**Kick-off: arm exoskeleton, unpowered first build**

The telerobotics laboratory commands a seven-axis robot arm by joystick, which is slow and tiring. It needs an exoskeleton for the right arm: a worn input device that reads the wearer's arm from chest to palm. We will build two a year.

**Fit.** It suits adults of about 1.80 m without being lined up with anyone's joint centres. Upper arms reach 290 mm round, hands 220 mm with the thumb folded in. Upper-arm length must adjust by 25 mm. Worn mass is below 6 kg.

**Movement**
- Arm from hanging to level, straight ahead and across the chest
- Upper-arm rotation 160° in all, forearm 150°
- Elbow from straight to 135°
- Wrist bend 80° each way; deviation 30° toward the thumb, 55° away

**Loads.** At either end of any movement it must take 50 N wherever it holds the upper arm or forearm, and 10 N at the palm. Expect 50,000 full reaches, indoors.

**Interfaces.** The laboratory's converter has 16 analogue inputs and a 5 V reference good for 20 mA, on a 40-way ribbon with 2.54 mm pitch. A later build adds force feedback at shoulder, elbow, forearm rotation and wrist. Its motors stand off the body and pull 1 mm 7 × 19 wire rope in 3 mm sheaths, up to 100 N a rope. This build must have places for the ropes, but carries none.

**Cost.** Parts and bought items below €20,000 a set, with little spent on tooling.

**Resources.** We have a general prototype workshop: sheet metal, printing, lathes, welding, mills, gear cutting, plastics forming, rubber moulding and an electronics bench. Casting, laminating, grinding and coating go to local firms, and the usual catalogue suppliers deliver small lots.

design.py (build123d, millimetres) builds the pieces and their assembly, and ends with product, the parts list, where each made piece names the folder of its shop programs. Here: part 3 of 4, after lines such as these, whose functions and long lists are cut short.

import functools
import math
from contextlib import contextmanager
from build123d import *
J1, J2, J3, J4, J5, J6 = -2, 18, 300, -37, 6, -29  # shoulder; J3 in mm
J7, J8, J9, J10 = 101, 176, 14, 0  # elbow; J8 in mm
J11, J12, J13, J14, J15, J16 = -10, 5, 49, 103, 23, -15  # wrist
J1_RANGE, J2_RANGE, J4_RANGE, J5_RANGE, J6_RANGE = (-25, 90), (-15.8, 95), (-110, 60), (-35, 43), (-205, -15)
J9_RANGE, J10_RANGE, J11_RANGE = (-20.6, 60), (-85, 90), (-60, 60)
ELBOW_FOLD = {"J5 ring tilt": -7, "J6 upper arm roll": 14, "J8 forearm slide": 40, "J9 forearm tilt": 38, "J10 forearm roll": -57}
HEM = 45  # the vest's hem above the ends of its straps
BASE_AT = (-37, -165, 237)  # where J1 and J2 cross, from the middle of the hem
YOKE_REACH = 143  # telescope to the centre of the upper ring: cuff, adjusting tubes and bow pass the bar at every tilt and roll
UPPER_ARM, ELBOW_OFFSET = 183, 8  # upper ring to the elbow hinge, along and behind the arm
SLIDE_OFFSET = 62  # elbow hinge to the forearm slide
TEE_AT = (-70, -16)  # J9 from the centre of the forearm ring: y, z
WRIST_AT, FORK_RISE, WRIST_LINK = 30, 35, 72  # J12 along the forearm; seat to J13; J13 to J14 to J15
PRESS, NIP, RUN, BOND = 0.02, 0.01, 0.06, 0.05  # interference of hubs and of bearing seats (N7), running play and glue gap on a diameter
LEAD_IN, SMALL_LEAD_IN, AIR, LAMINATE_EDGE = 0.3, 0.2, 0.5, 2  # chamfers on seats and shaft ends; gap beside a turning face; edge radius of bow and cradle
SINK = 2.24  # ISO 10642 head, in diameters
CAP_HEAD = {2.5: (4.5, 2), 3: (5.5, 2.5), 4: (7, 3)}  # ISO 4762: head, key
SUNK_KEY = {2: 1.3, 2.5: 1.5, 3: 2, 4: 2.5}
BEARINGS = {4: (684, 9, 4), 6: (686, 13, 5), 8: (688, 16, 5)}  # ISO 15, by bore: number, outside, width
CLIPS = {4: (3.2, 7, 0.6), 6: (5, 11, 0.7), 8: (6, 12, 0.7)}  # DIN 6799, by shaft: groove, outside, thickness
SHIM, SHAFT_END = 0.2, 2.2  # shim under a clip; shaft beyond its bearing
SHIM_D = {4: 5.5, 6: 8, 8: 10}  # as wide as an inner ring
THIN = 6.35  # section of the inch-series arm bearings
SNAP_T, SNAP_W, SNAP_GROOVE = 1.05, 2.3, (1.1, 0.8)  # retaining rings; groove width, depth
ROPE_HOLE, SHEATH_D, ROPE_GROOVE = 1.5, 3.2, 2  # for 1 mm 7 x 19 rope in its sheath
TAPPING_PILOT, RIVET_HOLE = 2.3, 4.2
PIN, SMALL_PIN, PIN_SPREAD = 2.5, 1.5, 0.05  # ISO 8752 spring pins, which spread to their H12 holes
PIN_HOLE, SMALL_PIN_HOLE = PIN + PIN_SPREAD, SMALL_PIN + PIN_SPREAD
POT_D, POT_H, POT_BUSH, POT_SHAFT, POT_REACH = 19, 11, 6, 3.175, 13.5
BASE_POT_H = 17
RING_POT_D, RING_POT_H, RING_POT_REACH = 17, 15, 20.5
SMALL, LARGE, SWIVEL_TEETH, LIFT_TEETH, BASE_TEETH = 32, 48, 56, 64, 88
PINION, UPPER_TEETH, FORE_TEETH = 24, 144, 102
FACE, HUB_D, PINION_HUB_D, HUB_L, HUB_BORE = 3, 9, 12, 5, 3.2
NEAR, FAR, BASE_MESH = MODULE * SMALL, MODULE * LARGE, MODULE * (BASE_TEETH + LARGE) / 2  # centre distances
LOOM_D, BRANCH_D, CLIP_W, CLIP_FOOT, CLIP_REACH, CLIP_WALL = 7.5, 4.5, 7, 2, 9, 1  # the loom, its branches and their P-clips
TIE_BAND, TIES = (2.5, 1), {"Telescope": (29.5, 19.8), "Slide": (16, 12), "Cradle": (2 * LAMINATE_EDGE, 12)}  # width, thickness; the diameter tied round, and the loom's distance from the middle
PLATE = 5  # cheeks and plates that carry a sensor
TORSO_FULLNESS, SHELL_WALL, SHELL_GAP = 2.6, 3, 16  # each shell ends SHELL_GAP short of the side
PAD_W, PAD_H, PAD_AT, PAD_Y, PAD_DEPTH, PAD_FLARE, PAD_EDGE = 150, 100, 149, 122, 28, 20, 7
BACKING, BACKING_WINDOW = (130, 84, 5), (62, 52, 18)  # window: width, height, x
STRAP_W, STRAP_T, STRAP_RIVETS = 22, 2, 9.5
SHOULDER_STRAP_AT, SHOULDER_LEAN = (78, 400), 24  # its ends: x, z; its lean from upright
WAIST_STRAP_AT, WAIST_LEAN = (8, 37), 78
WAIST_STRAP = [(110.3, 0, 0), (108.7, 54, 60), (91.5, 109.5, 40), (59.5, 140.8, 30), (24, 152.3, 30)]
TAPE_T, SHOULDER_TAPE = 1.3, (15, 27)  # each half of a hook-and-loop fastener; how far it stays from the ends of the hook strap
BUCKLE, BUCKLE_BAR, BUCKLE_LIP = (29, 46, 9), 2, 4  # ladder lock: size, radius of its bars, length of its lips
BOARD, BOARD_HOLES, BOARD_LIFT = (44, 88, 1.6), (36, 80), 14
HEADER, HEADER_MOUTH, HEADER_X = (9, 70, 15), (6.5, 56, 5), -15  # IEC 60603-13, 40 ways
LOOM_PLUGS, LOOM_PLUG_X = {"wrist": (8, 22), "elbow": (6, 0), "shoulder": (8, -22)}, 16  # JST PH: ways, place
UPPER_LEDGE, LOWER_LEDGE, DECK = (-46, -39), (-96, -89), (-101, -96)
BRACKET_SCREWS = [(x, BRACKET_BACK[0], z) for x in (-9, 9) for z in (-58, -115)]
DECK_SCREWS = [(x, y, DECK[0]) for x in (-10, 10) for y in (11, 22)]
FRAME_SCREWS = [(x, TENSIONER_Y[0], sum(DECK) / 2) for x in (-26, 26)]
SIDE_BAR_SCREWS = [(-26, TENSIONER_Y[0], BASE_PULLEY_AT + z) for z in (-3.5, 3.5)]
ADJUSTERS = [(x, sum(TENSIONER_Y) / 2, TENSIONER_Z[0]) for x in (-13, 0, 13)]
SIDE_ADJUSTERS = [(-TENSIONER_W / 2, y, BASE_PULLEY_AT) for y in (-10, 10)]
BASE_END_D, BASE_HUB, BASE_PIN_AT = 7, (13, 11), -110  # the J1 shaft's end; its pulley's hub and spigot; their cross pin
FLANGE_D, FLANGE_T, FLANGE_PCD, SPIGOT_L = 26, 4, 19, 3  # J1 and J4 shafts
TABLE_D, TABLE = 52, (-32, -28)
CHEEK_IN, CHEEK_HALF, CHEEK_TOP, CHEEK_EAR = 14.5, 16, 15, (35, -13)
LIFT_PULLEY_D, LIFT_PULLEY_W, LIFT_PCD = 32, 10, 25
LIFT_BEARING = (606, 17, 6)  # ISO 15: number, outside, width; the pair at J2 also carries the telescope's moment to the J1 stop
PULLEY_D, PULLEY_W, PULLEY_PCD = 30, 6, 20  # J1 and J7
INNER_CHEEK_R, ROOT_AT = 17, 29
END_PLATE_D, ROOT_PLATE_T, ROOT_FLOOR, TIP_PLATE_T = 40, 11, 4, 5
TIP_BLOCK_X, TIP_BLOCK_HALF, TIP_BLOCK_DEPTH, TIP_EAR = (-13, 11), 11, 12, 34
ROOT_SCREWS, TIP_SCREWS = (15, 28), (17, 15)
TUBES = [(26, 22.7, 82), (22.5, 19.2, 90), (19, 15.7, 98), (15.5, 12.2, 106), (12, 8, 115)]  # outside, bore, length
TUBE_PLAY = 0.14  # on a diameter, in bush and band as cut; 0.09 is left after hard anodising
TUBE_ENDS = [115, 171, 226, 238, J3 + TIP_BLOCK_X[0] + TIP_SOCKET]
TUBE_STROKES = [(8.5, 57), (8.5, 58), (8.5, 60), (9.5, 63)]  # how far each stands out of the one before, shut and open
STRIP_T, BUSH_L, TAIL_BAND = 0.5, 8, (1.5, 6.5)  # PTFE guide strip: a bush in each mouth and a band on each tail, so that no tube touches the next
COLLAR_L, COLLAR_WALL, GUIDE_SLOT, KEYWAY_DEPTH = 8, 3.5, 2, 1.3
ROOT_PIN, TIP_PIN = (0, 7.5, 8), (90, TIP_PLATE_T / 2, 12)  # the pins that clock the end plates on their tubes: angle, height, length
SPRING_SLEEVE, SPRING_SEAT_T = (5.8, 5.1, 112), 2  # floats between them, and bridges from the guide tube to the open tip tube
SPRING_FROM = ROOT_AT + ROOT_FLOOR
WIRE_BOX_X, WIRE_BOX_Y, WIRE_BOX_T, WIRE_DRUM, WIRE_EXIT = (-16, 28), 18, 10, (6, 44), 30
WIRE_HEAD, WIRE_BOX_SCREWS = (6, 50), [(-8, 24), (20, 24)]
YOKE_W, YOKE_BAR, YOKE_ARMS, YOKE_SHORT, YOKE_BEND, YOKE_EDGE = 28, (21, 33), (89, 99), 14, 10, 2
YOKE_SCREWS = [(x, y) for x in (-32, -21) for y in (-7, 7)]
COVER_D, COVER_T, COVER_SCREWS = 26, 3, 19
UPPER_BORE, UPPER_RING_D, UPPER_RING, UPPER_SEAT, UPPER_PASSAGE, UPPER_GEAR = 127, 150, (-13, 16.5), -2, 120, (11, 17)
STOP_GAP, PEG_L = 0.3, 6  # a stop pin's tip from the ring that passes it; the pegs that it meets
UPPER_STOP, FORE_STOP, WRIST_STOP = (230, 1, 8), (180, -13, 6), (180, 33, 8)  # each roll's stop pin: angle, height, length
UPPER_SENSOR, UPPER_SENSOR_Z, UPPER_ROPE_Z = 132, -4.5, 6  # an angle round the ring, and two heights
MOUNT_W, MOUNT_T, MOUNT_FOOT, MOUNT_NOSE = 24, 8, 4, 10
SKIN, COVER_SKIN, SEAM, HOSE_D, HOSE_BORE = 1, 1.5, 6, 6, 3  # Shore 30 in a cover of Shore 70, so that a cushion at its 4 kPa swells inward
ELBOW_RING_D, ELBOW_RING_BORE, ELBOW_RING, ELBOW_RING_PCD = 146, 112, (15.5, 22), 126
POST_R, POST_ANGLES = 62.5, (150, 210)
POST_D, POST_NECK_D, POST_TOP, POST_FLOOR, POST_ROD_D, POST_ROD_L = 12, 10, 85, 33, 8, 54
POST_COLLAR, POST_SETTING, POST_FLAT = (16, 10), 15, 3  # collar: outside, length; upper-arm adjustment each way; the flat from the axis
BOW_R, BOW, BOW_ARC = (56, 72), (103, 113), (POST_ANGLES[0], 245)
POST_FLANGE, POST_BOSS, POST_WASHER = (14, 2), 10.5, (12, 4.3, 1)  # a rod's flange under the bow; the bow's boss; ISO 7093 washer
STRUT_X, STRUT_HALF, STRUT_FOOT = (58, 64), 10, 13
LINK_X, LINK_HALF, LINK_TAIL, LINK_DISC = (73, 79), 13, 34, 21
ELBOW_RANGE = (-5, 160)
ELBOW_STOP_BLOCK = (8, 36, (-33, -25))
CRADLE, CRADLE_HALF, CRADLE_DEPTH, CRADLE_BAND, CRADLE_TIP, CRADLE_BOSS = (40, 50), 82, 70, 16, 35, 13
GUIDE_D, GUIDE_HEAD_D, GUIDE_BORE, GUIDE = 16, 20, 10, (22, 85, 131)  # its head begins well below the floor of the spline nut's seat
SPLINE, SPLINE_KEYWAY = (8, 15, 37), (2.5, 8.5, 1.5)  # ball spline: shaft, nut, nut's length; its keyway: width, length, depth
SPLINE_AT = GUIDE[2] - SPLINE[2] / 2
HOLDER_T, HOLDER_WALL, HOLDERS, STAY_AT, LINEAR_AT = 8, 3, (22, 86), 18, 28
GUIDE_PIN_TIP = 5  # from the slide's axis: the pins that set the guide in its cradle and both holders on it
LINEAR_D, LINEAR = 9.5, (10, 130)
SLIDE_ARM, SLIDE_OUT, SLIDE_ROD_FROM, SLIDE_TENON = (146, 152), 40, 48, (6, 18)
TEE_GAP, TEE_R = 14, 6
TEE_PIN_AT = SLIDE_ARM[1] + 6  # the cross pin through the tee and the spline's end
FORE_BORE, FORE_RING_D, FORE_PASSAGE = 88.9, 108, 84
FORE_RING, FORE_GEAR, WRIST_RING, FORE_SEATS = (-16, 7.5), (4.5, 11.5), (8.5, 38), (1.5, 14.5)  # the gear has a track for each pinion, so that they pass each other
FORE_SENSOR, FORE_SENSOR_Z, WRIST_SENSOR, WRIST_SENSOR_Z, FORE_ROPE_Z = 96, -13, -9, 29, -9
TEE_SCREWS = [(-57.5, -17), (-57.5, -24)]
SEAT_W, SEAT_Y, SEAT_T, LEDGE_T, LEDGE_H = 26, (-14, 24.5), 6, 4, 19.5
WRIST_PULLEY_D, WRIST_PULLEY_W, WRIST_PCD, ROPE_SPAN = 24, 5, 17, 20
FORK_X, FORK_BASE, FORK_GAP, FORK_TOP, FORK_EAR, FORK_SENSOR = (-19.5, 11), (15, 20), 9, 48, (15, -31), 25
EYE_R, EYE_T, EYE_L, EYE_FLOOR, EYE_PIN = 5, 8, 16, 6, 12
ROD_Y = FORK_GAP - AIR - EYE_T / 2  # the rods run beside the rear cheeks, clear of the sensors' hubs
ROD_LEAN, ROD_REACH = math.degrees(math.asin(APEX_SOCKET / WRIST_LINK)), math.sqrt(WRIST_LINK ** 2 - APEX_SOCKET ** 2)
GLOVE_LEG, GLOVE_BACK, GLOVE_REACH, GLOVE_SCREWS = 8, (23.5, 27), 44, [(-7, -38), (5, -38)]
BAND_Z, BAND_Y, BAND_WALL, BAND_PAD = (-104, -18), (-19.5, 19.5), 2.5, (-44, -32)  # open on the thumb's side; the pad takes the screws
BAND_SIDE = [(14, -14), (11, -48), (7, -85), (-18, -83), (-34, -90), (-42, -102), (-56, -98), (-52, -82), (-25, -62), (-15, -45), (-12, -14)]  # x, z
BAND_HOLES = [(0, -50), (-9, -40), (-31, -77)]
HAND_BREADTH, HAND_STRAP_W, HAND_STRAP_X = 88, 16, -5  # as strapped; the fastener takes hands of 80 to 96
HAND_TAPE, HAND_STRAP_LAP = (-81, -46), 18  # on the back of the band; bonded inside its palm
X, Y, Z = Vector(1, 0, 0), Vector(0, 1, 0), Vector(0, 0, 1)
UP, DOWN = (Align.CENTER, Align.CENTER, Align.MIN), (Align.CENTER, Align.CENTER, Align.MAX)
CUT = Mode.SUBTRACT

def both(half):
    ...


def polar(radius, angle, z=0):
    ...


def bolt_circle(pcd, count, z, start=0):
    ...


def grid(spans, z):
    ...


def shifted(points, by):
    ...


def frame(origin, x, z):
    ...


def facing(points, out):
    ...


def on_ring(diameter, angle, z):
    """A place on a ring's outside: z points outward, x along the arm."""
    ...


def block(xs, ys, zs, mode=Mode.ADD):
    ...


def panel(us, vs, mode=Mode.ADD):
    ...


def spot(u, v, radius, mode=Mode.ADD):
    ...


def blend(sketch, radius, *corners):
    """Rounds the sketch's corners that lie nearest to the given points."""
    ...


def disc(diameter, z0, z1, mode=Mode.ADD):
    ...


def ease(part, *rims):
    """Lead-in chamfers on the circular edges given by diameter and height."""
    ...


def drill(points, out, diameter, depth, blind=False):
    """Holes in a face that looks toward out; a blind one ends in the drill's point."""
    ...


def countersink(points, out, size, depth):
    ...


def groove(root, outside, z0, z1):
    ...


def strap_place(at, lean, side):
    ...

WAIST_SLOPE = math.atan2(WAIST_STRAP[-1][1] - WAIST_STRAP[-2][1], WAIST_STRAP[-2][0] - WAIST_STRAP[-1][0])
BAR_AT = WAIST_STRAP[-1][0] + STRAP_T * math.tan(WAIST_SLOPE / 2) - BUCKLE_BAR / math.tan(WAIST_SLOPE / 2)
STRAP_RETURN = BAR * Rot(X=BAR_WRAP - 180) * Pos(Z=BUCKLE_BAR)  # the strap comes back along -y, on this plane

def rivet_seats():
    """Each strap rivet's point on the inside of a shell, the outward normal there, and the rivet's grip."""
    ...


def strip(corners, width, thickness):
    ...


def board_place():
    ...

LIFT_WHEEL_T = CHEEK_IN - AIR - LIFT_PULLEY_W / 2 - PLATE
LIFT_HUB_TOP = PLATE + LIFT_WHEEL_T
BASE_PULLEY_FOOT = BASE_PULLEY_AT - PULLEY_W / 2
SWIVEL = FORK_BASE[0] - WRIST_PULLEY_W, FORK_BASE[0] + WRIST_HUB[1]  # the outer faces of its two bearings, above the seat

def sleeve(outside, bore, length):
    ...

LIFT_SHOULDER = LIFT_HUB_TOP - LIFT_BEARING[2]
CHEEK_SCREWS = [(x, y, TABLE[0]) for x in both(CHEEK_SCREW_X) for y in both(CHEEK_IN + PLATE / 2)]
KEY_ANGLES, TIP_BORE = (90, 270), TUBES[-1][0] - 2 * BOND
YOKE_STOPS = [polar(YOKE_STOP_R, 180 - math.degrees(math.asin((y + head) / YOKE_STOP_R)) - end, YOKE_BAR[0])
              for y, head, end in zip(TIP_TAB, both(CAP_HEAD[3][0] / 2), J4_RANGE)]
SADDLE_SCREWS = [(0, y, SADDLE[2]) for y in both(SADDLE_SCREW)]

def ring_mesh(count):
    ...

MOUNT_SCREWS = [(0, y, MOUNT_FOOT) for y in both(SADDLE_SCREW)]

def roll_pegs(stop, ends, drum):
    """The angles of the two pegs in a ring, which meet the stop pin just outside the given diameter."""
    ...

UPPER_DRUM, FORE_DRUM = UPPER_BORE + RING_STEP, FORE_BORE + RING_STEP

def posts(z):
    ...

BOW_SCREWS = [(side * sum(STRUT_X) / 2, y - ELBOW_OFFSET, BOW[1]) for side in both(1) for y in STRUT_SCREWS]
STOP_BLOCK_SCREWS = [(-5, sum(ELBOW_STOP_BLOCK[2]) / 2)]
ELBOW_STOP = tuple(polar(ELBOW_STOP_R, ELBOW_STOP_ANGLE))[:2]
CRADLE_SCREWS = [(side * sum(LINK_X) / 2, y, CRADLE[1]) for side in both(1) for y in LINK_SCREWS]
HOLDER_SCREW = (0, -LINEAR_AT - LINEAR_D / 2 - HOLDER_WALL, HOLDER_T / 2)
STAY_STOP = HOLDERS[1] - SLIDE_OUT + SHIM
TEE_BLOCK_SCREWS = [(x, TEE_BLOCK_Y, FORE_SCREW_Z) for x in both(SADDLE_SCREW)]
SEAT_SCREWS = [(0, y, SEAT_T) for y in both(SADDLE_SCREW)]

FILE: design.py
def make_palm_band():
    """Lies round the little finger's edge of the hand, which comes in from the open side."""
    length, depth = BAND_Z[1] - BAND_Z[0], BAND_Y[1] - BAND_Y[0]
    with BuildPart() as part:
        with BuildSketch(Plane.YZ):
            panel((0, GLOVE_BACK[0]), BAND_PAD)
            with Locations((0, BAND_Z[0])):
                SlotOverall(2 * length, depth, rotation=90)
                SlotOverall(2 * (length - BAND_WALL), depth - 2 * BAND_WALL, rotation=90, mode=CUT)
        extrude(amount=length, both=True)
        with BuildSketch(Plane.XZ) as side:
            Polygon(*reversed(BAND_SIDE), align=None)
            blend(side, 5, *[corner for corner in BAND_SIDE if corner[1] < BAND_Z[1]])
        extrude(amount=depth, both=True, mode=Mode.INTERSECT)
        drill([(x, GLOVE_BACK[0], z) for x, z in GLOVE_SCREWS], Y, TAPPING_PILOT, GLOVE_BACK[0])
        drill([(x, BAND_Y[0], z) for x, z in BAND_HOLES], -Y, 3, BAND_WALL)
    return part.part


def hand_tape(layer):
    return strip([(BAND_Y[1] + layer * TAPE_T, z, 0) for z in reversed(HAND_TAPE)], HAND_STRAP_W, TAPE_T)


def make_hand_hook_tape():
    return hand_tape(0)


def make_hand_loop_tape():
    return hand_tape(1)


HAND_SIDES, HAND_EDGE = (BAND_Y[0] + BAND_WALL + STRAP_T, BAND_Y[1] + 2 * TAPE_T), BAND_Z[1] - BAND_WALL - HAND_BREADTH
HAND_CORNERS = [(HAND_SIDES[1], HAND_TAPE[1], 0), (HAND_SIDES[1], HAND_EDGE, 16), (HAND_SIDES[0], HAND_EDGE, 16), (HAND_SIDES[0], HAND_TAPE[0] + HAND_STRAP_LAP, 0)]


def make_hand_strap():  # between thumb and forefinger
    return strip(HAND_CORNERS, HAND_STRAP_W, STRAP_T)


# ---- Bought pieces

def hex_socket(key, top, depth):
    with BuildSketch(Plane.XY.offset(top), mode=Mode.PRIVATE) as hexagon:
        RegularPolygon(key / 2, 6, major_radius=False)
    extrude(hexagon.sketch, amount=-depth, mode=CUT)


def make_cap_screw(size, length):
    head, key = CAP_HEAD[size]
    with BuildPart() as part:
        disc(size, -length, 0)
        disc(head, 0, size)
        ease(part, (size, -length), (head, size))
        hex_socket(key, size, 0.55 * size)
    return part.part


def make_countersunk_screw(size, length):
    with BuildPart() as part:
        disc(size, -length, 0)
        Cone(size / 2, SINK * size / 2, (SINK - 1) * size / 2, align=DOWN)
        ease(part, (size, -length))
        hex_socket(SUNK_KEY[size], 0, 0.44 * size)
    return part.part


def make_set_screw(size, length):
    with BuildPart() as part:
        disc(size, -length, 0)
        ease(part, (size, -length))
        hex_socket(0.45 * size, 0, 0.58 * size)
    return part.part


def make_tapping_screw(size, length):
    with BuildPart() as part:
        with BuildSketch(Plane.XZ):
            Polygon((0, -length), (0.3, -length), (size / 2, 2.3 - length), (size / 2, 0), (2.75, 0), (2.75, 1.4), (1.8, 2.4), (0, 2.4), align=None)
        revolve(axis=Axis.Z)
        block(both(1.4), both(0.35), (1.1, 2.4), CUT)
        block(both(0.35), both(1.4), (1.1, 2.4), CUT)
    return part.part


def make_spring_pin(size, length):
    outside = size + PIN_SPREAD
    with BuildPart() as part:
        disc(outside, -length, 0)
        chamfer(part.edges().filter_by(GeomType.CIRCLE), 0.08 * size)
        disc(outside - 0.4 * size, -length, 0, CUT)
        block((0, size), both(0.06 * size), (-length, 0), CUT)
    return part.part


def make_rivet(grip):
    with BuildPart() as part:
        with BuildSketch(Plane.XZ):
            with BuildLine():
                Polyline((3.5, 0), (2, 0), (2, -grip), (3.5, -grip))
                RadiusArc((3.5, -grip), (0, -grip - 2.4), 3.76)
                Line((0, -grip - 2.4), (0, 2.4))
                RadiusArc((0, 2.4), (3.5, 0), 3.76)
            make_face()
        revolve(axis=Axis.Z)
    return part.part


def make_buckle():
    width, length, height = BUCKLE
    lip = STRAP_RETURN.position.Z - WAIST_STRAP[-1][1] + STRAP_T - (length / 2 - BUCKLE_LIP - BAR_AT - STRAP_T) * math.tan(WAIST_SLOPE)
    with BuildPart() as part:
        with BuildSketch(Plane.XY.offset(height)):
            RectangleRounded(width, length, 3)
            Rectangle(STRAP_W + 1, length - 2 * BUCKLE_LIP, mode=CUT)
            Rectangle(width, BUCKLE_LIP)
        extrude(amount=STRAP_T / 2 - height)
        block(both(STRAP_W / 2 + AIR), both(length), (0, lip), CUT)
        with Locations(*[(0, y, STRAP_T + BUCKLE_BAR) for y in both(BAR_AT)]):
            Cylinder(BUCKLE_BAR, width, rotation=(0, 90, 0))
    return part.part


def make_lock_nut():
    with BuildPart() as part:
        with BuildSketch():
            RegularPolygon(3.5, 6, major_radius=False, rotation=30)
            Circle(2, mode=CUT)
        extrude(amount=2)
    return part.part


ADJUSTER_THREAD, ADJUSTER_HEAD, ADJUSTER_OUT = 16, 12, 9


def make_sheath_adjuster():
    with BuildPart() as part:
        disc(4, -ADJUSTER_THREAD, 0)
        disc(7, 0, ADJUSTER_HEAD)
        ease(part, (4, -ADJUSTER_THREAD), (7, 0), (7, ADJUSTER_HEAD))
        disc(ROPE_HOLE, -ADJUSTER_THREAD, ADJUSTER_HEAD, CUT)
        disc(SHEATH_D, 4, ADJUSTER_HEAD, CUT)
    return part.part


def race_d(bore, outside):
    return bore + 0.32 * (outside - bore)


def make_bearing_inner(bore, size=None):
    _, outside, width = size or BEARINGS[bore]
    return sleeve(race_d(bore, outside), bore, width)


def make_bearing_outer(bore, size=None):
    _, outside, width = size or BEARINGS[bore]
    with BuildPart() as part:
        disc(outside, 0, width)
        disc(race_d(bore, outside) + 0.3, 0, width, CUT)
        ease(part, (outside, 0), (outside, width))
    return part.part


def make_arm_bearing_inner(bore):
    with BuildPart() as part:
        disc(bore + 0.7 * THIN, 0, THIN)
        disc(bore + 1.5 * THIN, 0.25 * THIN, 0.75 * THIN)  # balls and cage
        disc(bore, 0, THIN, CUT)
        ease(part, (bore, 0), (bore, THIN))
    return part.part


def make_arm_bearing_outer(bore):
    with BuildPart() as part:
        disc(bore + 2 * THIN, 0, THIN)
        disc(bore + 1.3 * THIN, 0, THIN, CUT)
        disc(bore + 1.5 * THIN + RUN, 0.25 * THIN - RUN / 2, 0.75 * THIN + RUN / 2, CUT)  # raceway
        ease(part, (bore + 2 * THIN, 0), (bore + 2 * THIN, THIN))
    return part.part


def snap_ring(outside):
    with BuildPart() as part:
        add(sleeve(outside, outside - 2 * SNAP_W, SNAP_T))
        block((0, outside), both(0.05 * outside), (0, SNAP_T), CUT)
    return part.part


def make_housing_ring(bore):
    return snap_ring(bore + 2 * (THIN + SNAP_GROOVE[1]))


def make_shaft_ring(bore):
    return snap_ring(bore + 2 * (SNAP_W - SNAP_GROOVE[1]))


def make_wide_washer():
    return sleeve(*POST_WASHER)


def make_shim(shaft):
    return sleeve(SHIM_D[shaft], shaft + BOND, SHIM)


def make_clip(shaft):
    root, outside, thickness = CLIPS[shaft]
    with BuildPart() as part:
        with BuildSketch():
            Circle(outside / 2)
            Circle(root / 2, mode=CUT)
            Polygon((0, -0.42 * root), (root / 3, -0.42 * root), (outside / 2, -0.6 * root), (outside / 2, 0.6 * root), (root / 3, 0.42 * root), (0, 0.42 * root), align=None, mode=CUT)
        extrude(amount=thickness)
    return part.part


POT_LUG = 3


def make_potentiometer(diameter, height):
    with BuildPart() as part:
        disc(diameter, 0, height)
        disc(POT_BUSH, -4.5, 0)
        ease(part, (diameter, height), (POT_BUSH, -4.5))
        groove(diameter - 2, diameter + 1, 1.5, 3)
        disc(POT_SHAFT + RUN, -4.5, 5, CUT)
        with Locations((0, 0, height)), PolarLocations(3.5, 3):
            Cylinder(0.7, POT_LUG, align=UP)
    return part.part


def make_potentiometer_shaft(reach):
    with BuildPart() as part:
        disc(POT_SHAFT, -reach, 4.9)
        ease(part, (POT_SHAFT, -reach))
    return part.part


def make_draw_wire_sensor():
    radius = (WIRE_BOX_X[1] - WIRE_BOX_X[0]) / 2
    with BuildPart() as part:
        with BuildSketch():
            panel(WIRE_BOX_X, (WIRE_BOX_Y, WIRE_DRUM[1]))
            spot(*WIRE_DRUM, radius)
        extrude(amount=WIRE_BOX_T / 2, both=True)
        with Locations((*WIRE_HEAD, -WIRE_BOX_T / 2)):
            Cone(10, 12, 3, align=DOWN)
            Cylinder(7, 8, align=DOWN)
        chamfer(part.faces().sort_by(Axis.Z)[0].edges(), 1.5)
        countersink([(*p, -WIRE_BOX_T / 2) for p in WIRE_BOX_SCREWS], -Z, 2.5, WIRE_BOX_T)
    return part.part


def make_linear_sensor():
    with BuildPart() as part:
        disc(LINEAR_D, LINEAR[0] + 12, LINEAR[1])
        disc(6, LINEAR[0], LINEAR[0] + 12)
        disc(3 + RUN, LINEAR[0] + 20, LINEAR[1], CUT)
    return part.part


def make_linear_sensor_rod():
    with BuildPart() as part:
        disc(3, SLIDE_ROD_FROM, SLIDE_ARM[1])
    return part.part


def make_spline_nut():
    width, length, depth = SPLINE_KEYWAY
    with BuildPart() as part:
        disc(SPLINE[1], *both(SPLINE[2] / 2))
        ease(part, (SPLINE[1], -SPLINE[2] / 2))
        disc(SPLINE[0] + PRESS, *both(SPLINE[2] / 2), CUT)
        block((-SPLINE[1], depth - SPLINE[1] / 2), both(width / 2), both(length / 2), CUT)
    return part.part


def make_spline_shaft():
    top = SLIDE_ARM[0] + SLIDE_TENON[1]
    with BuildPart() as part:
        disc(SPLINE[0], SLIDE_ROD_FROM, SLIDE_ARM[0])
        disc(SLIDE_TENON[0], SLIDE_ARM[0], top)
        ease(part, (SPLINE[0], SLIDE_ROD_FROM), (SLIDE_TENON[0], top))
        drill([(0, TEE_R, TEE_PIN_AT)], Y, PIN_HOLE, 2 * TEE_R)
    return part.part

def make_loom_clip(bundle):
    eye = bundle / 2 + CLIP_WALL
    with BuildPart() as part:
        with BuildSketch(Plane.XZ):
            panel((-CLIP_W / 2, CLIP_REACH), (0, CLIP_FOOT))
            spot(CLIP_REACH, eye, eye)
            spot(CLIP_REACH, eye, bundle / 2, CUT)
        extrude(amount=CLIP_W / 2, both=True)
        disc(3, 0, CLIP_FOOT, CUT)
    return part.part


def cable_tie(diameter, reach, corner=Vector()):
    """A band drawn tight round the loom, which lies at reach along x, and a tube; or a bar whose edges are rounded about corner."""
    span = X * reach - corner
    lean = math.degrees(math.acos((diameter - LOOM_D) / 2 / span.length) + math.atan2(span.Y, span.X))
    with BuildPart() as part:
        with BuildSketch():
            for more, mode in ((TIE_BAND[1], Mode.ADD), (0, CUT)):
                radius = diameter / 2 + more
                near, far = polar(radius, lean) + corner, polar(LOOM_D / 2 + more, lean) + X * reach
                if corner.length:
                    RectangleRounded(2 * (corner.X + radius), 2 * (corner.Y + radius), radius, mode=mode)
                else:
                    Circle(radius, mode=mode)
                spot(reach, 0, LOOM_D / 2 + more, mode)
                Polygon((near.X, -near.Y), (far.X, -far.Y), (far.X, far.Y), (near.X, near.Y), align=None, mode=mode)
        extrude(amount=TIE_BAND[0] / 2, both=True)
    return part.part


def make_cradle_cable_tie():
    return cable_tie(*TIES["Cradle"], Vector(CRADLE_BAND / 2 - LAMINATE_EDGE, (CRADLE[1] - CRADLE[0]) / 2 - LAMINATE_EDGE))


def make_telescope_cable_tie():
    return cable_tie(*TIES["Telescope"])


def make_slide_cable_tie():
    return cable_tie(*TIES["Slide"])


def hose_path(hose):
    """From the inside of the cushion's cover, out along x and round toward -z."""
    _, _, angle, straight, stem, radius = hose
    with BuildLine(Plane.XZ) as path:
        Line((0, 0), (COVER_SKIN + stem, 0))
        bend = JernArc((COVER_SKIN + stem, 0), (1, 0), radius, -angle)
        PolarLine(bend @ 1, straight, -angle)
    return path.wire()


def make_hose(hose):
    path = hose_path(hose)
    with BuildPart() as part:
        with BuildSketch(Plane.YZ):
            Circle(HOSE_D / 2)
            Circle(HOSE_BORE / 2, mode=CUT)
        sweep(path=path)
    return part.part


def make_quick_coupling():
    with BuildPart() as part:
        for diameter, z0, z1 in ((HOSE_BORE + 0.2, -9, 0), (9, 0, 16), (13, 16, 24)):
            disc(diameter, z0, z1)
        with Locations((0, 0, -9)):
            Cone(HOSE_BORE / 2, 1.3 * HOSE_BORE / 2, 4, align=UP)  # barb
        ease(part, (9, 0), (13, 24))
        disc(2, -9, 24, CUT)
        disc(7, 12, 24, CUT)
    return part.part


def make_ribbon_header():
    width, length, floor = HEADER_MOUTH
    with BuildPart() as part:
        Box(*HEADER, align=UP)
        block(both(width / 2), both(length / 2), (floor, HEADER[2]), CUT)
        block((-HEADER[0], 0), both(2.2), (floor, HEADER[2]), CUT)
        for side in both(1):  # latches
            block(both(width / 2), (side * length / 2, side * (length / 2 + 5)), (HEADER[2], HEADER[2] + 6))
    return part.part


PLUG_H = 8


def make_loom_plug(ways):
    with BuildPart() as part:
        Box(4.5, 2 * ways + 1.9, 6, align=UP)
        Box(3.5, 2 * ways + 1, PLUG_H, align=UP)
    return part.part



VEST = Pos(Z=HEM)
BASE = VEST * Pos(BASE_AT)
TURRET = BASE * Rot(Z=J1)
BOOM = TURRET * frame((0, 0, 0), -X, Y) * Rot(Z=J2)  # x along the telescope, z toward the chest
TIP = BOOM * Pos(X=J3)
YOKE = TIP * Rot(Z=J4)
GIMBAL = YOKE * Pos(Z=YOKE_REACH) * Rot(Y=90 + J5)  # z along the upper arm
UPPER = GIMBAL * Rot(Z=J6)  # x along the elbow's hinge
ELBOW = UPPER * Pos(0, -ELBOW_OFFSET, UPPER_ARM)
FOREARM = ELBOW * Rot(X=-J7)
SLIDE = FOREARM * Pos(Y=-SLIDE_OFFSET)
TEE = SLIDE * Pos(Z=J8)
FORE = TEE * Rot(X=J9) * Pos(0, -TEE_AT[0], -TEE_AT[1])
CUFF = FORE * Rot(Z=J10)
WRIST = CUFF * Rot(Z=J11)
RING_SEAT = WRIST * on_ring(FORE_RING_D, 270, WRIST_AT)
RING_FORK = RING_SEAT * Rot(Z=J12)
FIRST_ROD = RING_FORK * Pos(Z=FORK_RISE) * Rot(Y=J13)
FIRST_EYE = FIRST_ROD * Rot(Y=ROD_LEAN) * Pos(Y=ROD_Y)
APEX = FIRST_ROD * Pos(Z=WRIST_LINK) * Rot(Y=ROD_LEAN)
SECOND_ROD = APEX * Rot(Y=J14 - ROD_LEAN)
GLOVE_FORK = SECOND_ROD * Pos(Z=WRIST_LINK) * Rot(Y=J15) * Pos(Z=FORK_RISE) * Rot(Y=180)
GLOVE = GLOVE_FORK * Rot(Z=J16)
FLIP = Rot(X=180)


# ---- Putting it together

PLACES, BODIES, JOINS, JOINTS, STOPS, COUPLES, SENSORS, SCREWS, PINS, EYES, STEPS = {}, {}, [], [], [], [], {}, {}, {}, {}, [[]]


def point(place, *at):
    return list((place * Pos(*at)).position if at else place.position)


def toward(place, way):
    return list((place * Pos(way)).position - place.position)


def copy_of(piece, body, place, **joins):
    PLACES.setdefault(piece, []).append(place)
    name = f"{piece}-{len(PLACES[piece])}"
    BODIES.setdefault(body, []).append(name)
    for kind, others in joins.items():
        JOINS.extend([name, other, kind] for other in ([others] if isinstance(others, str) else others))
    return name


def step(names, place, way=Z, travel=40):
    STEPS[-1].append({"put": list(names), "from": toward(place, way), "travel": travel} if STEPS[-1] else {"put": list(names)})
    return names


def put(piece, body, place, way=Z, travel=40, **joins):
    """Fits one copy to a body; way is the side that it comes from, in its own coordinates."""
    return step([copy_of(piece, body, place, **joins)], place, way, travel)[0]


def in_place(piece, body, place, how, **joins):
    STEPS[-1].append({"put": [copy_of(piece, body, place, **joins)], "in_place": how})


@contextmanager
def aside(name, place, way, travel):
    """What is put within is built on the bench, and then fitted as one."""
    STEPS.append([])
    yield
    group = {"group": name, "steps": STEPS.pop()}
    STEPS[-1].append(group)
    step(["@" + name], place, way, travel)


def screws(kind, size, length, body, place, points, out):
    piece = f"{kind} screw {'M' * (kind != 'Tapping')}{size}x{length}"
    SCREWS[piece] = kind, size, length
    return step([copy_of(piece, body, place * seat) for seat in facing(points, out)], place, out, length + 2)


def spring_pin(size, length, body, place, at, out, *holders):
    """Drives a pin in from the side out, until its outer end lies at the given point."""
    PINS[f"Spring pin {size}x{length}"] = size, length
    return put(f"Spring pin {size}x{length}", body, place * facing([at], out)[0], Z, length + 6, press=holders)


def end_stops(*pairs):
    """The two copies that meet at each end of the joint last named."""
    STOPS.extend({"joint": JOINTS[-1]["name"], "at": end, "between": list(pair)} for end, pair in zip(JOINTS[-1]["range"], pairs))


def bearing(bore, place, housing, outer_body, inner_body, size=None):
    """Presses a ball bearing in, flush with the face at place, and gives its inner ring."""
    number, _, width = size or BEARINGS[bore]
    seat = place * Pos(Z=-width)
    rings = copy_of(f"Bearing {number} outer", outer_body, seat, press=housing), copy_of(f"Bearing {number} inner", inner_body, seat)
    return step(rings, seat, Z, 2 * width)[1]


def arm_bearing(name, place, housing, outer_body, inner_body):
    """Seats an arm bearing on the shoulder at place, locks it in, and gives its inner ring."""
    rings = step([copy_of(f"{name} bearing outer", outer_body, place, press=housing), copy_of(f"{name} bearing inner", inner_body, place)], place)
    put(f"{name} housing ring", outer_body, place * Pos(Z=THIN), Z, 10)
    return rings[1]


def clip(shaft, body, place):
    put(f"Shim {shaft}", body, place, Z, 30 if shaft == 8 else 5)
    return put(f"Clip {shaft}", body, place * Pos(Z=SHIM), -X, 20)


def hinge_bearings(hinge, gap, pin, cheeks, cheek_body, pin_body, clip_turn):
    """Presses a bearing onto each end of a hinge pin and into its cheek, by both rings at once, and clips it."""
    for turn, cheek in zip((FLIP, Pos()), cheeks):
        face = hinge * Rot(Z=clip_turn) * turn * Pos(Z=gap + PLATE)
        JOINS.append([bearing(4, face, cheek, cheek_body, pin_body), pin, "press"])
        clip(4, pin_body, face)


def joint(name, kind, on, moves, place, axis, ends, pose=0, **more):
    """A free joint: the wearer's arm moves it and holds it."""
    JOINTS.append({"name": name, "type": kind, "on": on, "moves": moves, "at": point(place), "axis": toward(place, axis),
                   "range": [end - pose for end in ends], "holds_by": "load", **more})  # the load is the wearer's arm
    return JOINTS[-1]


WHEELS = {"Small sensor wheel": SMALL, "Large sensor wheel": LARGE, "Ring pinion": PINION}


def sensor(body, face, wheel, mate, count, pot="Potentiometer", hub_first=False, depth=POT_REACH, angle=0, sensed=None):
    """Gears a potentiometer to a joint, by default the last named. At face, z points to the can and x away from the joint's axis."""
    sensed = sensed or JOINTS[-1]
    name, ratio = sensed["name"].split()[0] + " sensor", count / WHEELS[wheel]
    seat = face * Rot(Z=(angle * ratio) % (360 / WHEELS[wheel]) - 180 / WHEELS[wheel]) * Pos(Z=-depth)
    if not hub_first:
        seat = seat * Pos(Z=FACE + HUB_L) * FLIP
    gear = put(wheel, name, seat, X, 30)
    shaft = "Ring potentiometer shaft" if pot == "Ring potentiometer" else f"{pot} shaft"
    step([copy_of(pot, body, face), copy_of(shaft, name, face)], face, Z, 25)
    grub = 4 if wheel == "Ring pinion" else 3
    screws("Set", 2, grub, name, seat, [(POT_SHAFT / 2 + grub, 0, FACE + HUB_L / 2)], X)
    SENSORS[name] = body, face * Pos(Z=POT_LUG + {"Potentiometer": POT_H, "Base potentiometer": BASE_POT_H, "Ring potentiometer": RING_POT_H}[pot])
    JOINTS.append({"name": name, "type": "hinge", "on": body, "moves": name, "at": point(face), "axis": sensed["axis"]})
    COUPLES.append({"follows": name, "drive": sensed["name"], "ratio": -ratio if body == sensed["on"] else ratio, "between": [gear, mate]})


def build_vest():
    chest = put("Chest shell", "vest", VEST)
    put("Backing plate", "vest", VEST * frame((0, SHELL_WALL + BACKING[2] - PAD_Y, PAD_AT), X, -Y), -Z, 130)
    put("Base bracket", "vest", BASE, -Y)
    screws("Cap", 4, 14, "vest", BASE, BRACKET_SCREWS, -Y)
    seat = VEST * board_place()
    top = seat * Pos(Z=BOARD[2])
    put("Board carrier", "vest", seat, glue=chest)
    board = put("Sensor board", "vest", seat)
    screws("Tapping", 2.9, 9.5, "vest", top, grid(BOARD_HOLES, 0), Z)
    put("Ribbon header", "vest", top * Pos(X=HEADER_X), solder=board)
    for ways, y in LOOM_PLUGS.values():
        put(f"Loom connector {ways}", "vest", top * Pos(LOOM_PLUG_X, y), solder=board)
    put("Back shell", "vest", VEST * Rot(Z=180), -Y, 100)
    shoulders = [VEST * strap_place(SHOULDER_STRAP_AT, SHOULDER_LEAN, side) for side in both(1)]
    for side, name, shoulder in zip(both(1), ("Right", "Left"), shoulders):
        with aside(f"{name.lower()} hook strap", shoulder, Z, 200):
            put("Shoulder hook tape", "vest", shoulder * Rot(Z=180), sew=put("Hook strap", "vest", shoulder * Rot(Z=180)))
        waist = VEST * strap_place(WAIST_STRAP_AT, WAIST_LEAN, side)
        buckle = put("Buckle", "vest", waist * Pos(Z=WAIST_STRAP[-1][1]))
        in_place("Waist strap", "vest", waist, "threaded", sew=buckle)
        in_place(f"{name} back strap", "vest", waist * Rot(Z=180), "threaded", tie=buckle)
    rivet_straps(VEST * Rot(Z=180))
    for name, shoulder in zip(("right", "left"), shoulders):
        with aside(f"{name} shoulder strap", shoulder, Z, 200):
            put("Shoulder loop tape", "vest", shoulder * Rot(Z=180), -Z, sew=put("Shoulder strap", "vest", shoulder))
    rivet_straps(VEST)


def rivet_straps(shell):
    for inside, normal, grip in rivet_seats():
        put(f"Rivet 4x{grip}", "vest", shell * facing([inside + normal * (grip - BOND)], normal)[0], Z, 15)


def build_turret():
    """J1 and J2."""
    upper = bearing(8, BASE * Pos(Z=UPPER_LEDGE[1]), "Base bracket-1", "vest", "turret")
    lower = bearing(8, BASE * Pos(Z=LOWER_LEDGE[0]) * FLIP, "Base bracket-1", "vest", "turret")
    front, half = TURRET * Plane.XZ.offset(CHEEK_IN).location, LIFT_PULLEY_W / 2
    with aside("turret", TURRET, Z, 110):
        table = put("Round plate", "turret", TURRET)
        shaft = put("Base shaft", "turret", TURRET * Pos(Z=TABLE[0]), -Z, press=[upper, lower])
        screws("Countersunk", 3, 8, "turret", TURRET, bolt_circle(FLANGE_PCD, 4, TABLE[1], 45), Z)
        put("Front cheek", "turret", front, Y)
        put("Rear cheek", "turret", front * Pos(Z=-2 * CHEEK_IN - PLATE), Y)
        screws("Cap", 2.5, 10, "turret", TURRET, CHEEK_SCREWS, -Z)
        with aside("telescope root", TURRET, Z, 60):
            put("Lift pulley", "boom", BOOM * Pos(Z=-half))
            races = []
            for piece, side in (("Front inner cheek", BOOM * FLIP * Pos(Z=half)), ("Rear inner cheek", BOOM * Pos(Z=half))):
                face = side * Pos(Z=LIFT_HUB_TOP)
                races.append(bearing(6, face, put(piece, "boom", side), "boom", "turret", LIFT_BEARING))
                put("Cheek spacer", "turret", face)
                if len(races) == 1:
                    put("Cross shaft spacer", "turret", BOOM * Pos(Z=-half - LIFT_SHOULDER))
            wheel = BOOM * FLIP * Pos(Z=half + PLATE)
            put("Lift wheel", "boom", wheel)
            screws("Countersunk", 2, 12, "boom", wheel, bolt_circle(LIFT_PCD, 2, LIFT_WHEEL_T), Z)
            screws("Cap", 2.5, 10, "boom", BOOM, bolt_circle(LIFT_PCD, 2, half + PLATE, 90), Z)
            root = BOOM * Pos(X=ROOT_AT) * Rot(Y=90)
            put("Root plate", "boom", root)
            screws("Cap", 2.5, 16, "boom", root, grid(ROOT_SCREWS, ROOT_PLATE_T), Z)
            put("Draw wire sensor", "boom", BOOM, -Z)
            SENSORS["J3 sensor"] = "boom", BOOM * frame((WIRE_BOX_X[0], WIRE_DRUM[1], 0), Y, -X)
            screws("Countersunk", 2.5, 14, "boom", BOOM, [(*p, -WIRE_BOX_T / 2) for p in WIRE_BOX_SCREWS], -Z)
        put("Cross shaft", "turret", BOOM, -Z, 60, press=["Front cheek-1", "Rear cheek-1", *races])
        clip(6, "turret", BOOM * Pos(Z=CHEEK_IN + PLATE) * Rot(Z=-90))
    clip(8, "turret", BASE * Pos(Z=LOWER_LEDGE[0]) * FLIP)
    put("Base deck", "vest", BASE, -Z)
    screws("Countersunk", 3, 12, "vest", BASE, DECK_SCREWS, -Z)
    with aside("base pulley", TURRET, -Z, 30):
        pulley = put("Base pulley", "turret", TURRET * Pos(Z=BASE_PULLEY_FOOT))
        wheel = put("Base wheel", "turret", BASE * Pos(Z=DECK[0] - AIR - FACE), press=pulley)
    spring_pin(PIN, 12, "turret", TURRET, (0, -6, BASE_PIN_AT), -Y, pulley, shaft)
    joint("J1 shoulder swing", "hinge", "vest", "turret", BASE, Z, J1_RANGE, J1)
    end_stops(*[(table, "Base bracket-1")] * 2)
    sensor("vest", BASE * frame((-BASE_MESH, 0, DECK[1]), -X, Z), "Large sensor wheel", wheel, BASE_TEETH, "Base potentiometer")
    joint("J2 shoulder lift", "hinge", "turret", "boom", BOOM, Z, J2_RANGE, J2, after={"J1 shoulder swing": 40})
    end_stops(("Root plate-1", table), ("Rear inner cheek-1", table))
    sensor("turret", front * Pos(FAR, 0, PLATE), "Small sensor wheel", "Lift wheel-1", LIFT_TEETH, angle=J2)
    with aside("tensioner", BASE, -Y, 70):
        put("Tensioner frame", "vest", BASE)
        put("Tensioner bar", "vest", BASE, Y)
        screws("Cap", 2.5, 16, "vest", BASE, SIDE_BAR_SCREWS, -Y)
        for seat in facing(ADJUSTERS, -Z) + facing(SIDE_ADJUSTERS, -X):
            put("Lock nut", "vest", BASE * seat, Z, 10)
            put("Sheath adjuster", "vest", BASE * seat * Pos(Z=ADJUSTER_OUT), Z, 20)
    screws("Cap", 2.5, 16, "vest", BASE, FRAME_SCREWS, -Y)


STAGES = ["boom", "second stage", "third stage", "fourth stage", "tip"]
ORDINALS = ["First", "Second", "Third", "Fourth"]
SLIDES = ["J3 telescope", "J3 third tube", "J3 fourth tube", "J3 tip tube"]


def pin_end_plate(pin, body, place, bore, *holders):
    start, z, length = pin
    for angle in (start, start + 180):
        spring_pin(PIN, length, body, place, polar(bore / 2 + SHIM + length, angle, z), polar(1, angle), *holders)


def build_telescope():
    """J3: each tube runs on PTFE at the mouth before it and at its own tail; two keys take its twist and end its travel."""
    along = BOOM * Rot(Y=90)
    put("Guide tube", "boom", along * Pos(Z=ROOT_AT), glue="Root plate-1")
    tube = put("Root tube", "boom", along * Pos(Z=TUBE_ENDS[0] - TUBES[0][2]), Z, 120, glue="Root plate-1")
    pin_end_plate(ROOT_PIN, "boom", along * Pos(Z=ROOT_AT), TUBES[0][1], "Root plate-1", tube)
    names = zip(ORDINALS, [*ORDINALS[1:], "Tip"])
    for k, (collar_name, tube_name) in enumerate(names):
        size, tail = TUBES[k + 1][0], along * Pos(Z=TUBE_ENDS[k + 1] - TUBES[k + 1][2])
        put(f"{collar_name} collar", STAGES[k], along * Pos(Z=TUBE_ENDS[k] - COLLAR_L), glue=tube)
        with aside(f"{tube_name.lower()} tube", tail, Z, 100):
            tube = put(f"{tube_name} tube", STAGES[k + 1], tail)
            in_place(f"Tail band {size}", STAGES[k + 1], tail * Pos(Z=TAIL_BAND[0]), "wound")
        put(f"Mouth bush {size}", STAGES[k], along * Pos(Z=TUBE_ENDS[k] - BUSH_L), Z, 70)
        seats = [along * on_ring(TUBES[k][0] - TUBE_PLAY, angle, TUBE_ENDS[k] - COLLAR_L / 2) for angle in KEY_ANGLES]
        keys = [put("Guide key", STAGES[k], seat, Z, 10) for seat in seats]
        put(f"{collar_name} key ring", STAGES[k], along * Pos(Z=TUBE_ENDS[k] - COLLAR_L / 2), Z, 70)
        joint(SLIDES[k], "slide", STAGES[k], STAGES[k + 1], along * Pos(Z=TUBE_ENDS[k]), Z, TUBE_STROKES[k], TUBE_ENDS[k + 1] - TUBE_ENDS[k])
        end_stops(*[(tube, key) for key in keys])
    put("Telescope spring", "boom", along * Pos(Z=SPRING_FROM), Z, 270)
    middle = along * Pos(Z=(SPRING_FROM + TUBE_ENDS[-1]) / 2)
    with aside("spring guide", middle, Z, 200):
        put("Spring seat", "spring guide", middle * Pos(Z=-SPRING_SEAT_T / 2), Z, 70, solder=put("Spring sleeve", "spring guide", middle * Pos(Z=-SPRING_SLEEVE[2] / 2)))
    put("Telescope spring", "tip", middle * Pos(Z=SPRING_SEAT_T / 2), Z, 140)
    joint("spring guide", "slide", "boom", "spring guide", middle, Z, [(TUBE_ENDS[0] + sum(outs) - TUBE_ENDS[-1]) / 2 for outs in zip(*TUBE_STROKES)])
    plate = TIP * Pos(X=TIP_BLOCK_X[0]) * Rot(Y=-90)
    with aside("telescope tip", TIP, X, 30):
        put("Tip block", "tip", TIP, glue=tube)
        put("Tip plate", "tip", plate, glue=tube)
        screws("Countersunk", 2.5, 10, "tip", plate, grid(TIP_SCREWS, TIP_PLATE_T), Z)
    pin_end_plate(TIP_PIN, "tip", plate, TUBES[-1][1], "Tip plate-1", tube)


def build_cushion(name, body, place, ring, diameter, hose):
    place = place * Rot(Z=hose[0])
    with aside(f"{name.lower()} cushion", place, -Z, 110):
        cover = put(f"{name} cushion cover", body, place, glue=ring)
        put(f"{name} cushion liner", body, place, Z, 130, glue=cover)
    port = place * Pos(diameter / 2 - COVER_SKIN, 0, hose[1])
    tube, path = put(f"{name} hose", body, port, X, 4, glue=cover), hose_path(hose)
    put("Quick coupling", body, port * frame(path @ 1, Y, path % 1), Z, 12, press=tube)


def build_upper_arm():
    """J4 to J6, which meet in the middle of the ring."""
    races = [bearing(8, TIP * Pos(Z=TIP_BLOCK_DEPTH), "Tip block-1", "tip", "yoke")]
    put("Yoke shaft spacer", "yoke", TIP * Pos(Z=TIP_BLOCK_DEPTH - BEARINGS[8][2]) * FLIP)
    races.append(bearing(8, TIP * FLIP * Pos(Z=TIP_BLOCK_DEPTH), "Tip block-1", "tip", "yoke"))
    tips = [YOKE * frame((0, way * (YOKE_ARMS[0] - PLATE), YOKE_REACH), Z, Y * way) for way in (1, -1)]
    with aside("yoke", YOKE, Z, 40):
        put("Upper outer ring", "upper ring", GIMBAL)
        race = arm_bearing("Upper", GIMBAL * Pos(Z=UPPER_SEAT) * FLIP, "Upper outer ring-1", "upper ring", "upper cuff")
        put("Upper inner ring", "upper cuff", UPPER, press=race)
        put("Upper shaft ring", "upper cuff", UPPER * Pos(Z=UPPER_SEAT - THIN) * FLIP, Z, 10)
        for angle, tip, side in zip((90, 270), tips, ("Upper", "Lower")):
            crest = GIMBAL * on_ring(UPPER_RING_D, angle, 0)
            with aside(f"{side.lower()} stub", crest, Z, 20):
                pin = put("Ring stub", "upper ring", crest, -Z, press=put("Stub plate", "upper ring", crest))
            screws("Countersunk", 2.5, 10, "upper ring", crest, SADDLE_SCREWS, Z)
            if side == "Upper":
                tilt_wheel = put("Large wheel", "upper ring", tip * Pos(Z=-AIR) * FLIP, -Z, press=pin)
            plate = put(f"{side} yoke plate", "yoke", tip)
            JOINS.append([bearing(6, tip * Pos(Z=PLATE), plate, "yoke", "upper ring"), pin, "press"])
            put("Yoke cover", "yoke", tip * Pos(Z=PLATE))
            screws("Cap", 2.5, 8, "yoke", tip, bolt_circle(COVER_SCREWS, 2, PLATE + COVER_T, 90), Z)
        with aside("yoke bow", YOKE, -Z, 90):
            put("Yoke", "yoke", YOKE)
            shaft = put("Yoke shaft", "yoke", YOKE * Pos(Z=YOKE_BAR[0]), -Z, press=races)
            screws("Countersunk", 3, 16, "yoke", YOKE, bolt_circle(FLANGE_PCD, 4, YOKE_BAR[1], 45), Z)
            heads = screws("Cap", 3, 8, "yoke", YOKE, YOKE_STOPS, -Z)
            turn_wheel = put("Large wheel", "yoke", TIP * Pos(Z=TIP_BLOCK_DEPTH + AIR + FACE) * FLIP, press=shaft)
        for tip in tips:
            screws("Countersunk", 3, 14, "yoke", tip, [(*p, PLATE + YOKE_ARMS[1] - YOKE_ARMS[0]) for p in YOKE_SCREWS], Z)
    clip(8, "yoke", TIP * FLIP * Pos(Z=TIP_BLOCK_DEPTH) * Rot(Z=180))
    joint("J4 yoke turn", "hinge", "tip", "yoke", YOKE, Z, J4_RANGE, J4)
    end_stops(*[(head, "Tip plate-1") for head in heads])
    sensor("tip", TIP * frame((0, FAR, TIP_BLOCK_DEPTH - PLATE), Y, -Z), "Large sensor wheel", turn_wheel, LARGE)
    joint("J5 ring tilt", "hinge", "yoke", "upper ring", GIMBAL, Y, J5_RANGE, J5)
    end_stops(*[("Stub plate-2", plate)] * 2)
    sensor("yoke", tips[0] * Pos(FAR, 0, PLATE), "Large sensor wheel", tilt_wheel, LARGE)
    joint("J6 upper arm roll", "hinge", "upper ring", "upper cuff", GIMBAL, Z, J6_RANGE, J6)
    end_stops(*roll_stops(UPPER_STOP, J6_RANGE, UPPER_DRUM, UPPER_PASSAGE, ("upper ring", GIMBAL, "Upper outer ring-1"), ("upper cuff", UPPER, "Upper inner ring-1")))
    ring_sensor("Upper sensor mount", "upper ring", GIMBAL, UPPER_RING_D, UPPER_SENSOR, UPPER_SENSOR_Z, -1, "Upper inner ring-1", UPPER_TEETH, J6)


def roll_stops(stop, ends, drum, passage, outer, inner):
    """A pin in the outer ring, between two pegs that are driven out from the inner one's bore. outer, inner: body, place, pieces."""
    angle, z, length = stop
    pin = spring_pin(PIN, length, *outer[:2], polar(drum / 2 + STOP_GAP + length, angle, z), polar(1, angle), *outer[2:])
    foot = max(passage / 2 + STOP_GAP, drum / 2 + 2 - PEG_L)
    return [(spring_pin(PIN, PEG_L, *inner[:2], polar(foot, at, z), polar(-1, at), *inner[2:]), pin) for at in roll_pegs(stop, ends, drum)]


def ring_sensor(mount, body, place, diameter, angle, z, way, gear, count, gear_turn):
    seat = place * on_ring(diameter, angle, z - way * MOUNT_T / 2)
    put(mount, body, seat)
    screws("Cap", 2.5, 10, body, seat, MOUNT_SCREWS, Z)
    face = place * frame(polar(ring_mesh(count), angle, z), polar(1, angle), Z * way)
    sensor(body, face, "Ring pinion", gear, count, "Ring potentiometer", True, RING_POT_REACH, way * (angle - gear_turn))


def build_elbow():
    """The upper arm's length adjustment, and J7."""
    turned = [UPPER * Rot(Z=angle) * Pos(X=POST_R) * Rot(Z=90) for angle in POST_ANGLES]  # the screws lie along the cuff, and pass the yoke
    with aside("elbow ring", UPPER, Z, 30):
        put("Elbow ring", "upper cuff", UPPER)
        for place in turned:
            tube = put("Adjusting tube", "upper cuff", place)
            put("Adjusting collar", "upper cuff", place * Pos(Z=POST_TOP - POST_COLLAR[1]) * Rot(Z=180), glue=tube)
        screws("Countersunk", 4, 14, "upper cuff", UPPER, posts(ELBOW_RING[0]), -Z)
    screws("Cap", 2.5, 12, "upper cuff", UPPER, bolt_circle(ELBOW_RING_PCD, 6, ELBOW_RING[1]), Z)
    sides = ELBOW, ELBOW * Rot(Z=180)
    with aside("elbow bow", UPPER, Z, 50):
        put("Elbow bow", "elbow bow", UPPER)
        for place in turned:
            put("Adjusting rod", "elbow bow", place, -Z)
            put("Wide washer", "elbow bow", place * Pos(Z=BOW[1]))
        screws("Cap", 4, 10, "elbow bow", UPPER, posts(BOW[1] + POST_WASHER[2]), Z)
        pins = []
        for side, place in zip(("Inner", "Outer"), sides):
            place = place * Pos(X=STRUT_X[0])
            pins.append(put("Elbow stub", "elbow bow", place * Rot(Y=90), -Z, press=put(f"{side} elbow strut", "elbow bow", place)))
        screws("Cap", 3, 16, "elbow bow", UPPER, shifted(BOW_SCREWS, Z * (BOW[0] - BOW[1])), -Z)
        stop = sides[1] * Pos(X=STRUT_X[1])
        put("Elbow sheath stop", "elbow bow", stop, X)
        screws("Countersunk", 2.5, 12, "elbow bow", stop, [(ELBOW_STOP_BLOCK[0], *p) for p in STOP_BLOCK_SCREWS], X)
        head, = screws("Cap", 4, 14, "elbow bow", stop, [(ELBOW_STOP_BLOCK[0], *ELBOW_STOP)], X)
        wheel = put("Large wheel", "elbow bow", FOREARM * frame((STRUT_X[1] + AIR + FACE, 0, 0), -Z, -X), -Z, press=pins[0])
    clamps = [screws("Cap", 3, 8, "upper cuff", place, [(POST_FLAT + 8, 0, POST_TOP - POST_COLLAR[1] / 2)], X)[0] for place in turned]
    joint("upper arm length", "slide", "upper cuff", "elbow bow", turned[0] * Pos(Z=POST_TOP), Z, both(POST_SETTING), holds_by=[clamps[0], "Adjusting rod-1"])
    end_stops(*[("Adjusting rod-1", clamps[0])] * 2)
    outer = FOREARM * Rot(Z=180) * Pos(X=LINK_X[0])
    with aside("outer elbow link", outer, X, 30):
        put("Outer elbow link", "cradle", outer)
        pulley = outer * frame((0, 0, 0), Z, -X)
        put("Elbow pulley", "cradle", pulley)
        screws("Countersunk", 2.5, 12, "cradle", pulley, bolt_circle(PULLEY_PCD, 2, PULLEY_W), Z)
    put("Inner elbow link", "cradle", FOREARM * Pos(X=LINK_X[0]), X)
    for side, way, pin in zip(("Inner", "Outer"), (1, -1), pins):
        face = FOREARM * frame((way * LINK_X[1], 0, 0), Y, X * way)
        JOINS.append([bearing(6, face, f"{side} elbow link-1", "cradle", "elbow bow"), pin, "press"])
        clip(6, "elbow bow", face)
    joint("J7 elbow", "hinge", "elbow bow", "cradle", ELBOW, -X, ELBOW_RANGE, J7, after=ELBOW_FOLD)
    end_stops(*[("Outer elbow link-1", head)] * 2)
    sensor("cradle", FOREARM * frame((LINK_X[1], 0, -FAR), -Z, X), "Large sensor wheel", wheel, LARGE, hub_first=True, depth=LINK_X[1] - STRUT_X[1] - AIR)
    put("Elbow cradle", "cradle", FOREARM)
    screws("Cap", 3, 16, "cradle", FOREARM, CRADLE_SCREWS, Z)


def build_slide():
    """J8: a ball spline, which also takes the twist; beside it the stay rod that ends its travel, and the linear sensor."""
    with aside("slide guide", SLIDE, Z, 40):
        guide = put("Slide guide", "cradle", SLIDE)
        _, shaft = step([copy_of("Spline nut", "cradle", SLIDE * Pos(Z=SPLINE_AT), press=guide), copy_of("Spline shaft", "slider", SLIDE)], SLIDE, Z, 100)
        screws("Set", 2.5, 4, "cradle", SLIDE, [(SPLINE_KEYWAY[2] - SPLINE[1] / 2 - 4, 0, SPLINE_AT)], -X)
        upper = put("Head sensor holder", "cradle", SLIDE * Pos(Z=HOLDERS[1]), -Z, 90, glue=guide)
        spring_pin(PIN, 8, "cradle", SLIDE, (0, GUIDE_PIN_TIP + 8, HOLDERS[1] + HOLDER_T / 2), Y, upper, guide)
    JOINS.append([guide, "Elbow cradle-1", "glue"])
    for way in both(1):
        spring_pin(PIN, 8, "cradle", SLIDE, (0, way * (GUIDE_PIN_TIP + 8), sum(CRADLE) / 2), Y * way, "Elbow cradle-1", guide)
    lower = put("Sensor holder", "cradle", SLIDE * Pos(Z=HOLDERS[0]), -Z, 20, glue=guide)
    spring_pin(PIN, 6, "cradle", SLIDE, (0, GUIDE_PIN_TIP + 6, HOLDERS[0] + HOLDER_T / 2), Y, lower, guide)
    with aside("slider", SLIDE, Z, 120):
        arm = put("Slide arm", "slider", SLIDE * Pos(Z=SLIDE_ARM[1]) * Rot(Y=180), press=shaft)
        put("Stay rod", "slider", SLIDE * Pos(Y=-STAY_AT), -Z, press=arm)
    stop = put("Clip 4", "slider", SLIDE * Pos(0, -STAY_AT, STAY_STOP - SHIM) * FLIP, -X, 10)
    linear = SLIDE * Pos(Y=-LINEAR_AT)
    step([copy_of("Linear sensor", "cradle", linear), copy_of("Linear sensor rod", "slider", linear)], SLIDE, -Z, 150)
    screws("Set", 2, 3, "cradle", SLIDE, [Vector(HOLDER_SCREW) + Z * z for z in HOLDERS], -Y)
    SENSORS["J8 sensor"] = "cradle", linear * Pos(Z=LINEAR[0]) * FLIP
    joint("J8 forearm slide", "slide", "cradle", "slider", SLIDE * Pos(Z=GUIDE[2]), Z, (GUIDE[2] - SLIDE_ARM[0], SLIDE_OUT))
    end_stops((arm, guide), (stop, upper))

def build_forearm():
    """J9 to J11."""
    hinge = FORE * frame((0, *TEE_AT), -Z, -X)
    with aside("forearm ring", TEE, Z, 30):
        ring = put("Forearm outer ring", "forearm ring", FORE)
        race = arm_bearing("Forearm", FORE * Pos(Z=FORE_SEATS[0] - THIN), ring, "forearm ring", "forearm cuff")
        put("Ring block", "forearm ring", FORE, -Y)
        screws("Countersunk", 2.5, 12, "forearm ring", FORE, TEE_BLOCK_SCREWS, -Y)
        plates = []
        for piece, way in (("Side plate", 1), ("Sensor side plate", -1)):
            plates.append(put(piece, "forearm ring", FORE * Pos(X=way * TEE_GAP), X * way))
            screws("Cap", 2.5, 10, "forearm ring", FORE, [(way * (TEE_GAP + PLATE), *p) for p in TEE_SCREWS], X * way)
        wheel = put("Small wheel", "slider", hinge * Pos(Z=TEE_GAP - AIR) * FLIP, X)
        tee = put("Tee piece", "slider", TEE, -Z, glue="Spline shaft-1")
        hinge_bearings(hinge, TEE_GAP, put("Tee shaft", "slider", hinge, -Z, 50, press=[wheel, tee]), plates, "forearm ring", "slider", -90)
        joint("J9 forearm tilt", "hinge", "slider", "forearm ring", TEE, X, J9_RANGE, J9)
        end_stops(("Ring block-1", tee), (plates[0], tee))
        sensor("forearm ring", hinge * Pos(NEAR, 0, TEE_GAP + PLATE), "Small sensor wheel", wheel, SMALL)
    spring_pin(PIN, 10, "slider", SLIDE, (0, 1 - TEE_R, TEE_PIN_AT), -Y, tee, "Spline shaft-1")
    inner = put("Forearm inner ring", "forearm cuff", CUFF, press=race)
    pulley = put("Hollow pulley", "forearm cuff", CUFF, -Z, 15, press=inner)
    joint("J10 forearm roll", "hinge", "forearm ring", "forearm cuff", FORE, Z, J10_RANGE, J10)
    end_stops(*roll_stops(FORE_STOP, J10_RANGE, FORE_DRUM, FORE_PASSAGE, ("forearm ring", FORE, ring), ("forearm cuff", CUFF, inner, pulley)))
    ring_sensor("Forearm sensor mount", "forearm ring", FORE, FORE_RING_D, FORE_SENSOR, FORE_SENSOR_Z, -1, inner, FORE_TEETH, J10)
    with aside("wrist ring", WRIST, Z, 40):
        ring = put("Wrist ring", "wrist ring", WRIST)
        JOINS.append([arm_bearing("Forearm", WRIST * Pos(Z=FORE_SEATS[1] + THIN) * FLIP, ring, "wrist ring", "forearm cuff"), inner, "press"])
    put("Forearm shaft ring", "forearm cuff", CUFF * Pos(Z=FORE_SEATS[1] + THIN), Z, 25)
    joint("J11 wrist roll", "hinge", "forearm cuff", "wrist ring", WRIST, Z, J11_RANGE, J11)
    end_stops(*reversed(roll_stops(WRIST_STOP, J11_RANGE, FORE_BORE, FORE_PASSAGE, ("wrist ring", WRIST, ring), ("forearm cuff", CUFF, inner))))
    ring_sensor("Forearm sensor mount", "wrist ring", WRIST, FORE_RING_D, WRIST_SENSOR, WRIST_SENSOR_Z, 1, inner, FORE_TEETH, -J11)


def build_swivel(side, seat_body, seat, fork_body, fork):
    """J12 or J16: a seat with its flanged pin and fixed wheel, and on it the fork with its pulley. Gives the wheel."""
    with aside(f"{side.lower()} seat", seat, Z, 20):
        pin = put("Wrist stub", seat_body, seat, -Z, press=put(f"{side} seat", seat_body, seat))
    screws("Countersunk", 2.5, 12, seat_body, seat, SEAT_SCREWS, Z)
    wheel = put("Wrist wheel", seat_body, fork * Pos(Z=SEAT_T + AIR + FACE) * FLIP, -Z, 20, press=pin)
    with aside(f"{side.lower()} fork", fork, Z, 20):
        pulley = fork * Pos(Z=FORK_BASE[0]) * FLIP
        hub = put("Wrist pulley", fork_body, pulley)
        JOINS.append([bearing(4, fork * Pos(Z=SWIVEL[0]) * FLIP, hub, fork_body, seat_body), pin, "press"])
        put(f"{side} fork", fork_body, fork)
        screws("Countersunk", 2, 8, fork_body, pulley, bolt_circle(WRIST_PCD, 2, WRIST_PULLEY_W), Z)
    JOINS.append([bearing(4, fork * Pos(Z=SWIVEL[1]), hub, fork_body, seat_body), pin, "press"])
    clip(4, seat_body, fork * Pos(Z=SWIVEL[1]))
    return wheel


def build_clevis(fork, fork_body, hinge, rod_body, eye, pulley=False):
    """J13, J14 or J15. At hinge, z points to the sensor's cheek and x toward the sensor. Gives the eye, and what its sensor needs.
    While the pin is pressed in, a sleeve through the empty bearing seat backs the wheel."""
    wheel, middle = put("Small wheel", rod_body, hinge * Pos(Z=FORK_GAP - AIR) * FLIP, X), hinge * Pos(Z=EYE_T / 2 - ROD_Y)
    between = put("Apex pulley" if pulley else "Hinge spacer", rod_body, middle, X)
    name = put("Rod eye", rod_body, eye * frame((0, 0, 0), Z, Y), X)
    pin = put("Wrist pin", rod_body, hinge, -Z, press=[wheel, name, *[between] * pulley])
    hinge_bearings(hinge, FORK_GAP, pin, (fork, fork), fork_body, rod_body, 180)
    return name, (fork_body, hinge * Pos(NEAR, 0, FORK_GAP + PLATE), "Small sensor wheel", wheel, SMALL)


def pin_eye(body, eye, *holders):
    spring_pin(SMALL_PIN, 10, body, eye, (-EYE_R, 0, EYE_PIN), -X, *holders)


def stop_pins(body, place, points, fork, eye):
    return [(eye, spring_pin(PIN, 8, body, place, at, Y, fork)) for at in points]
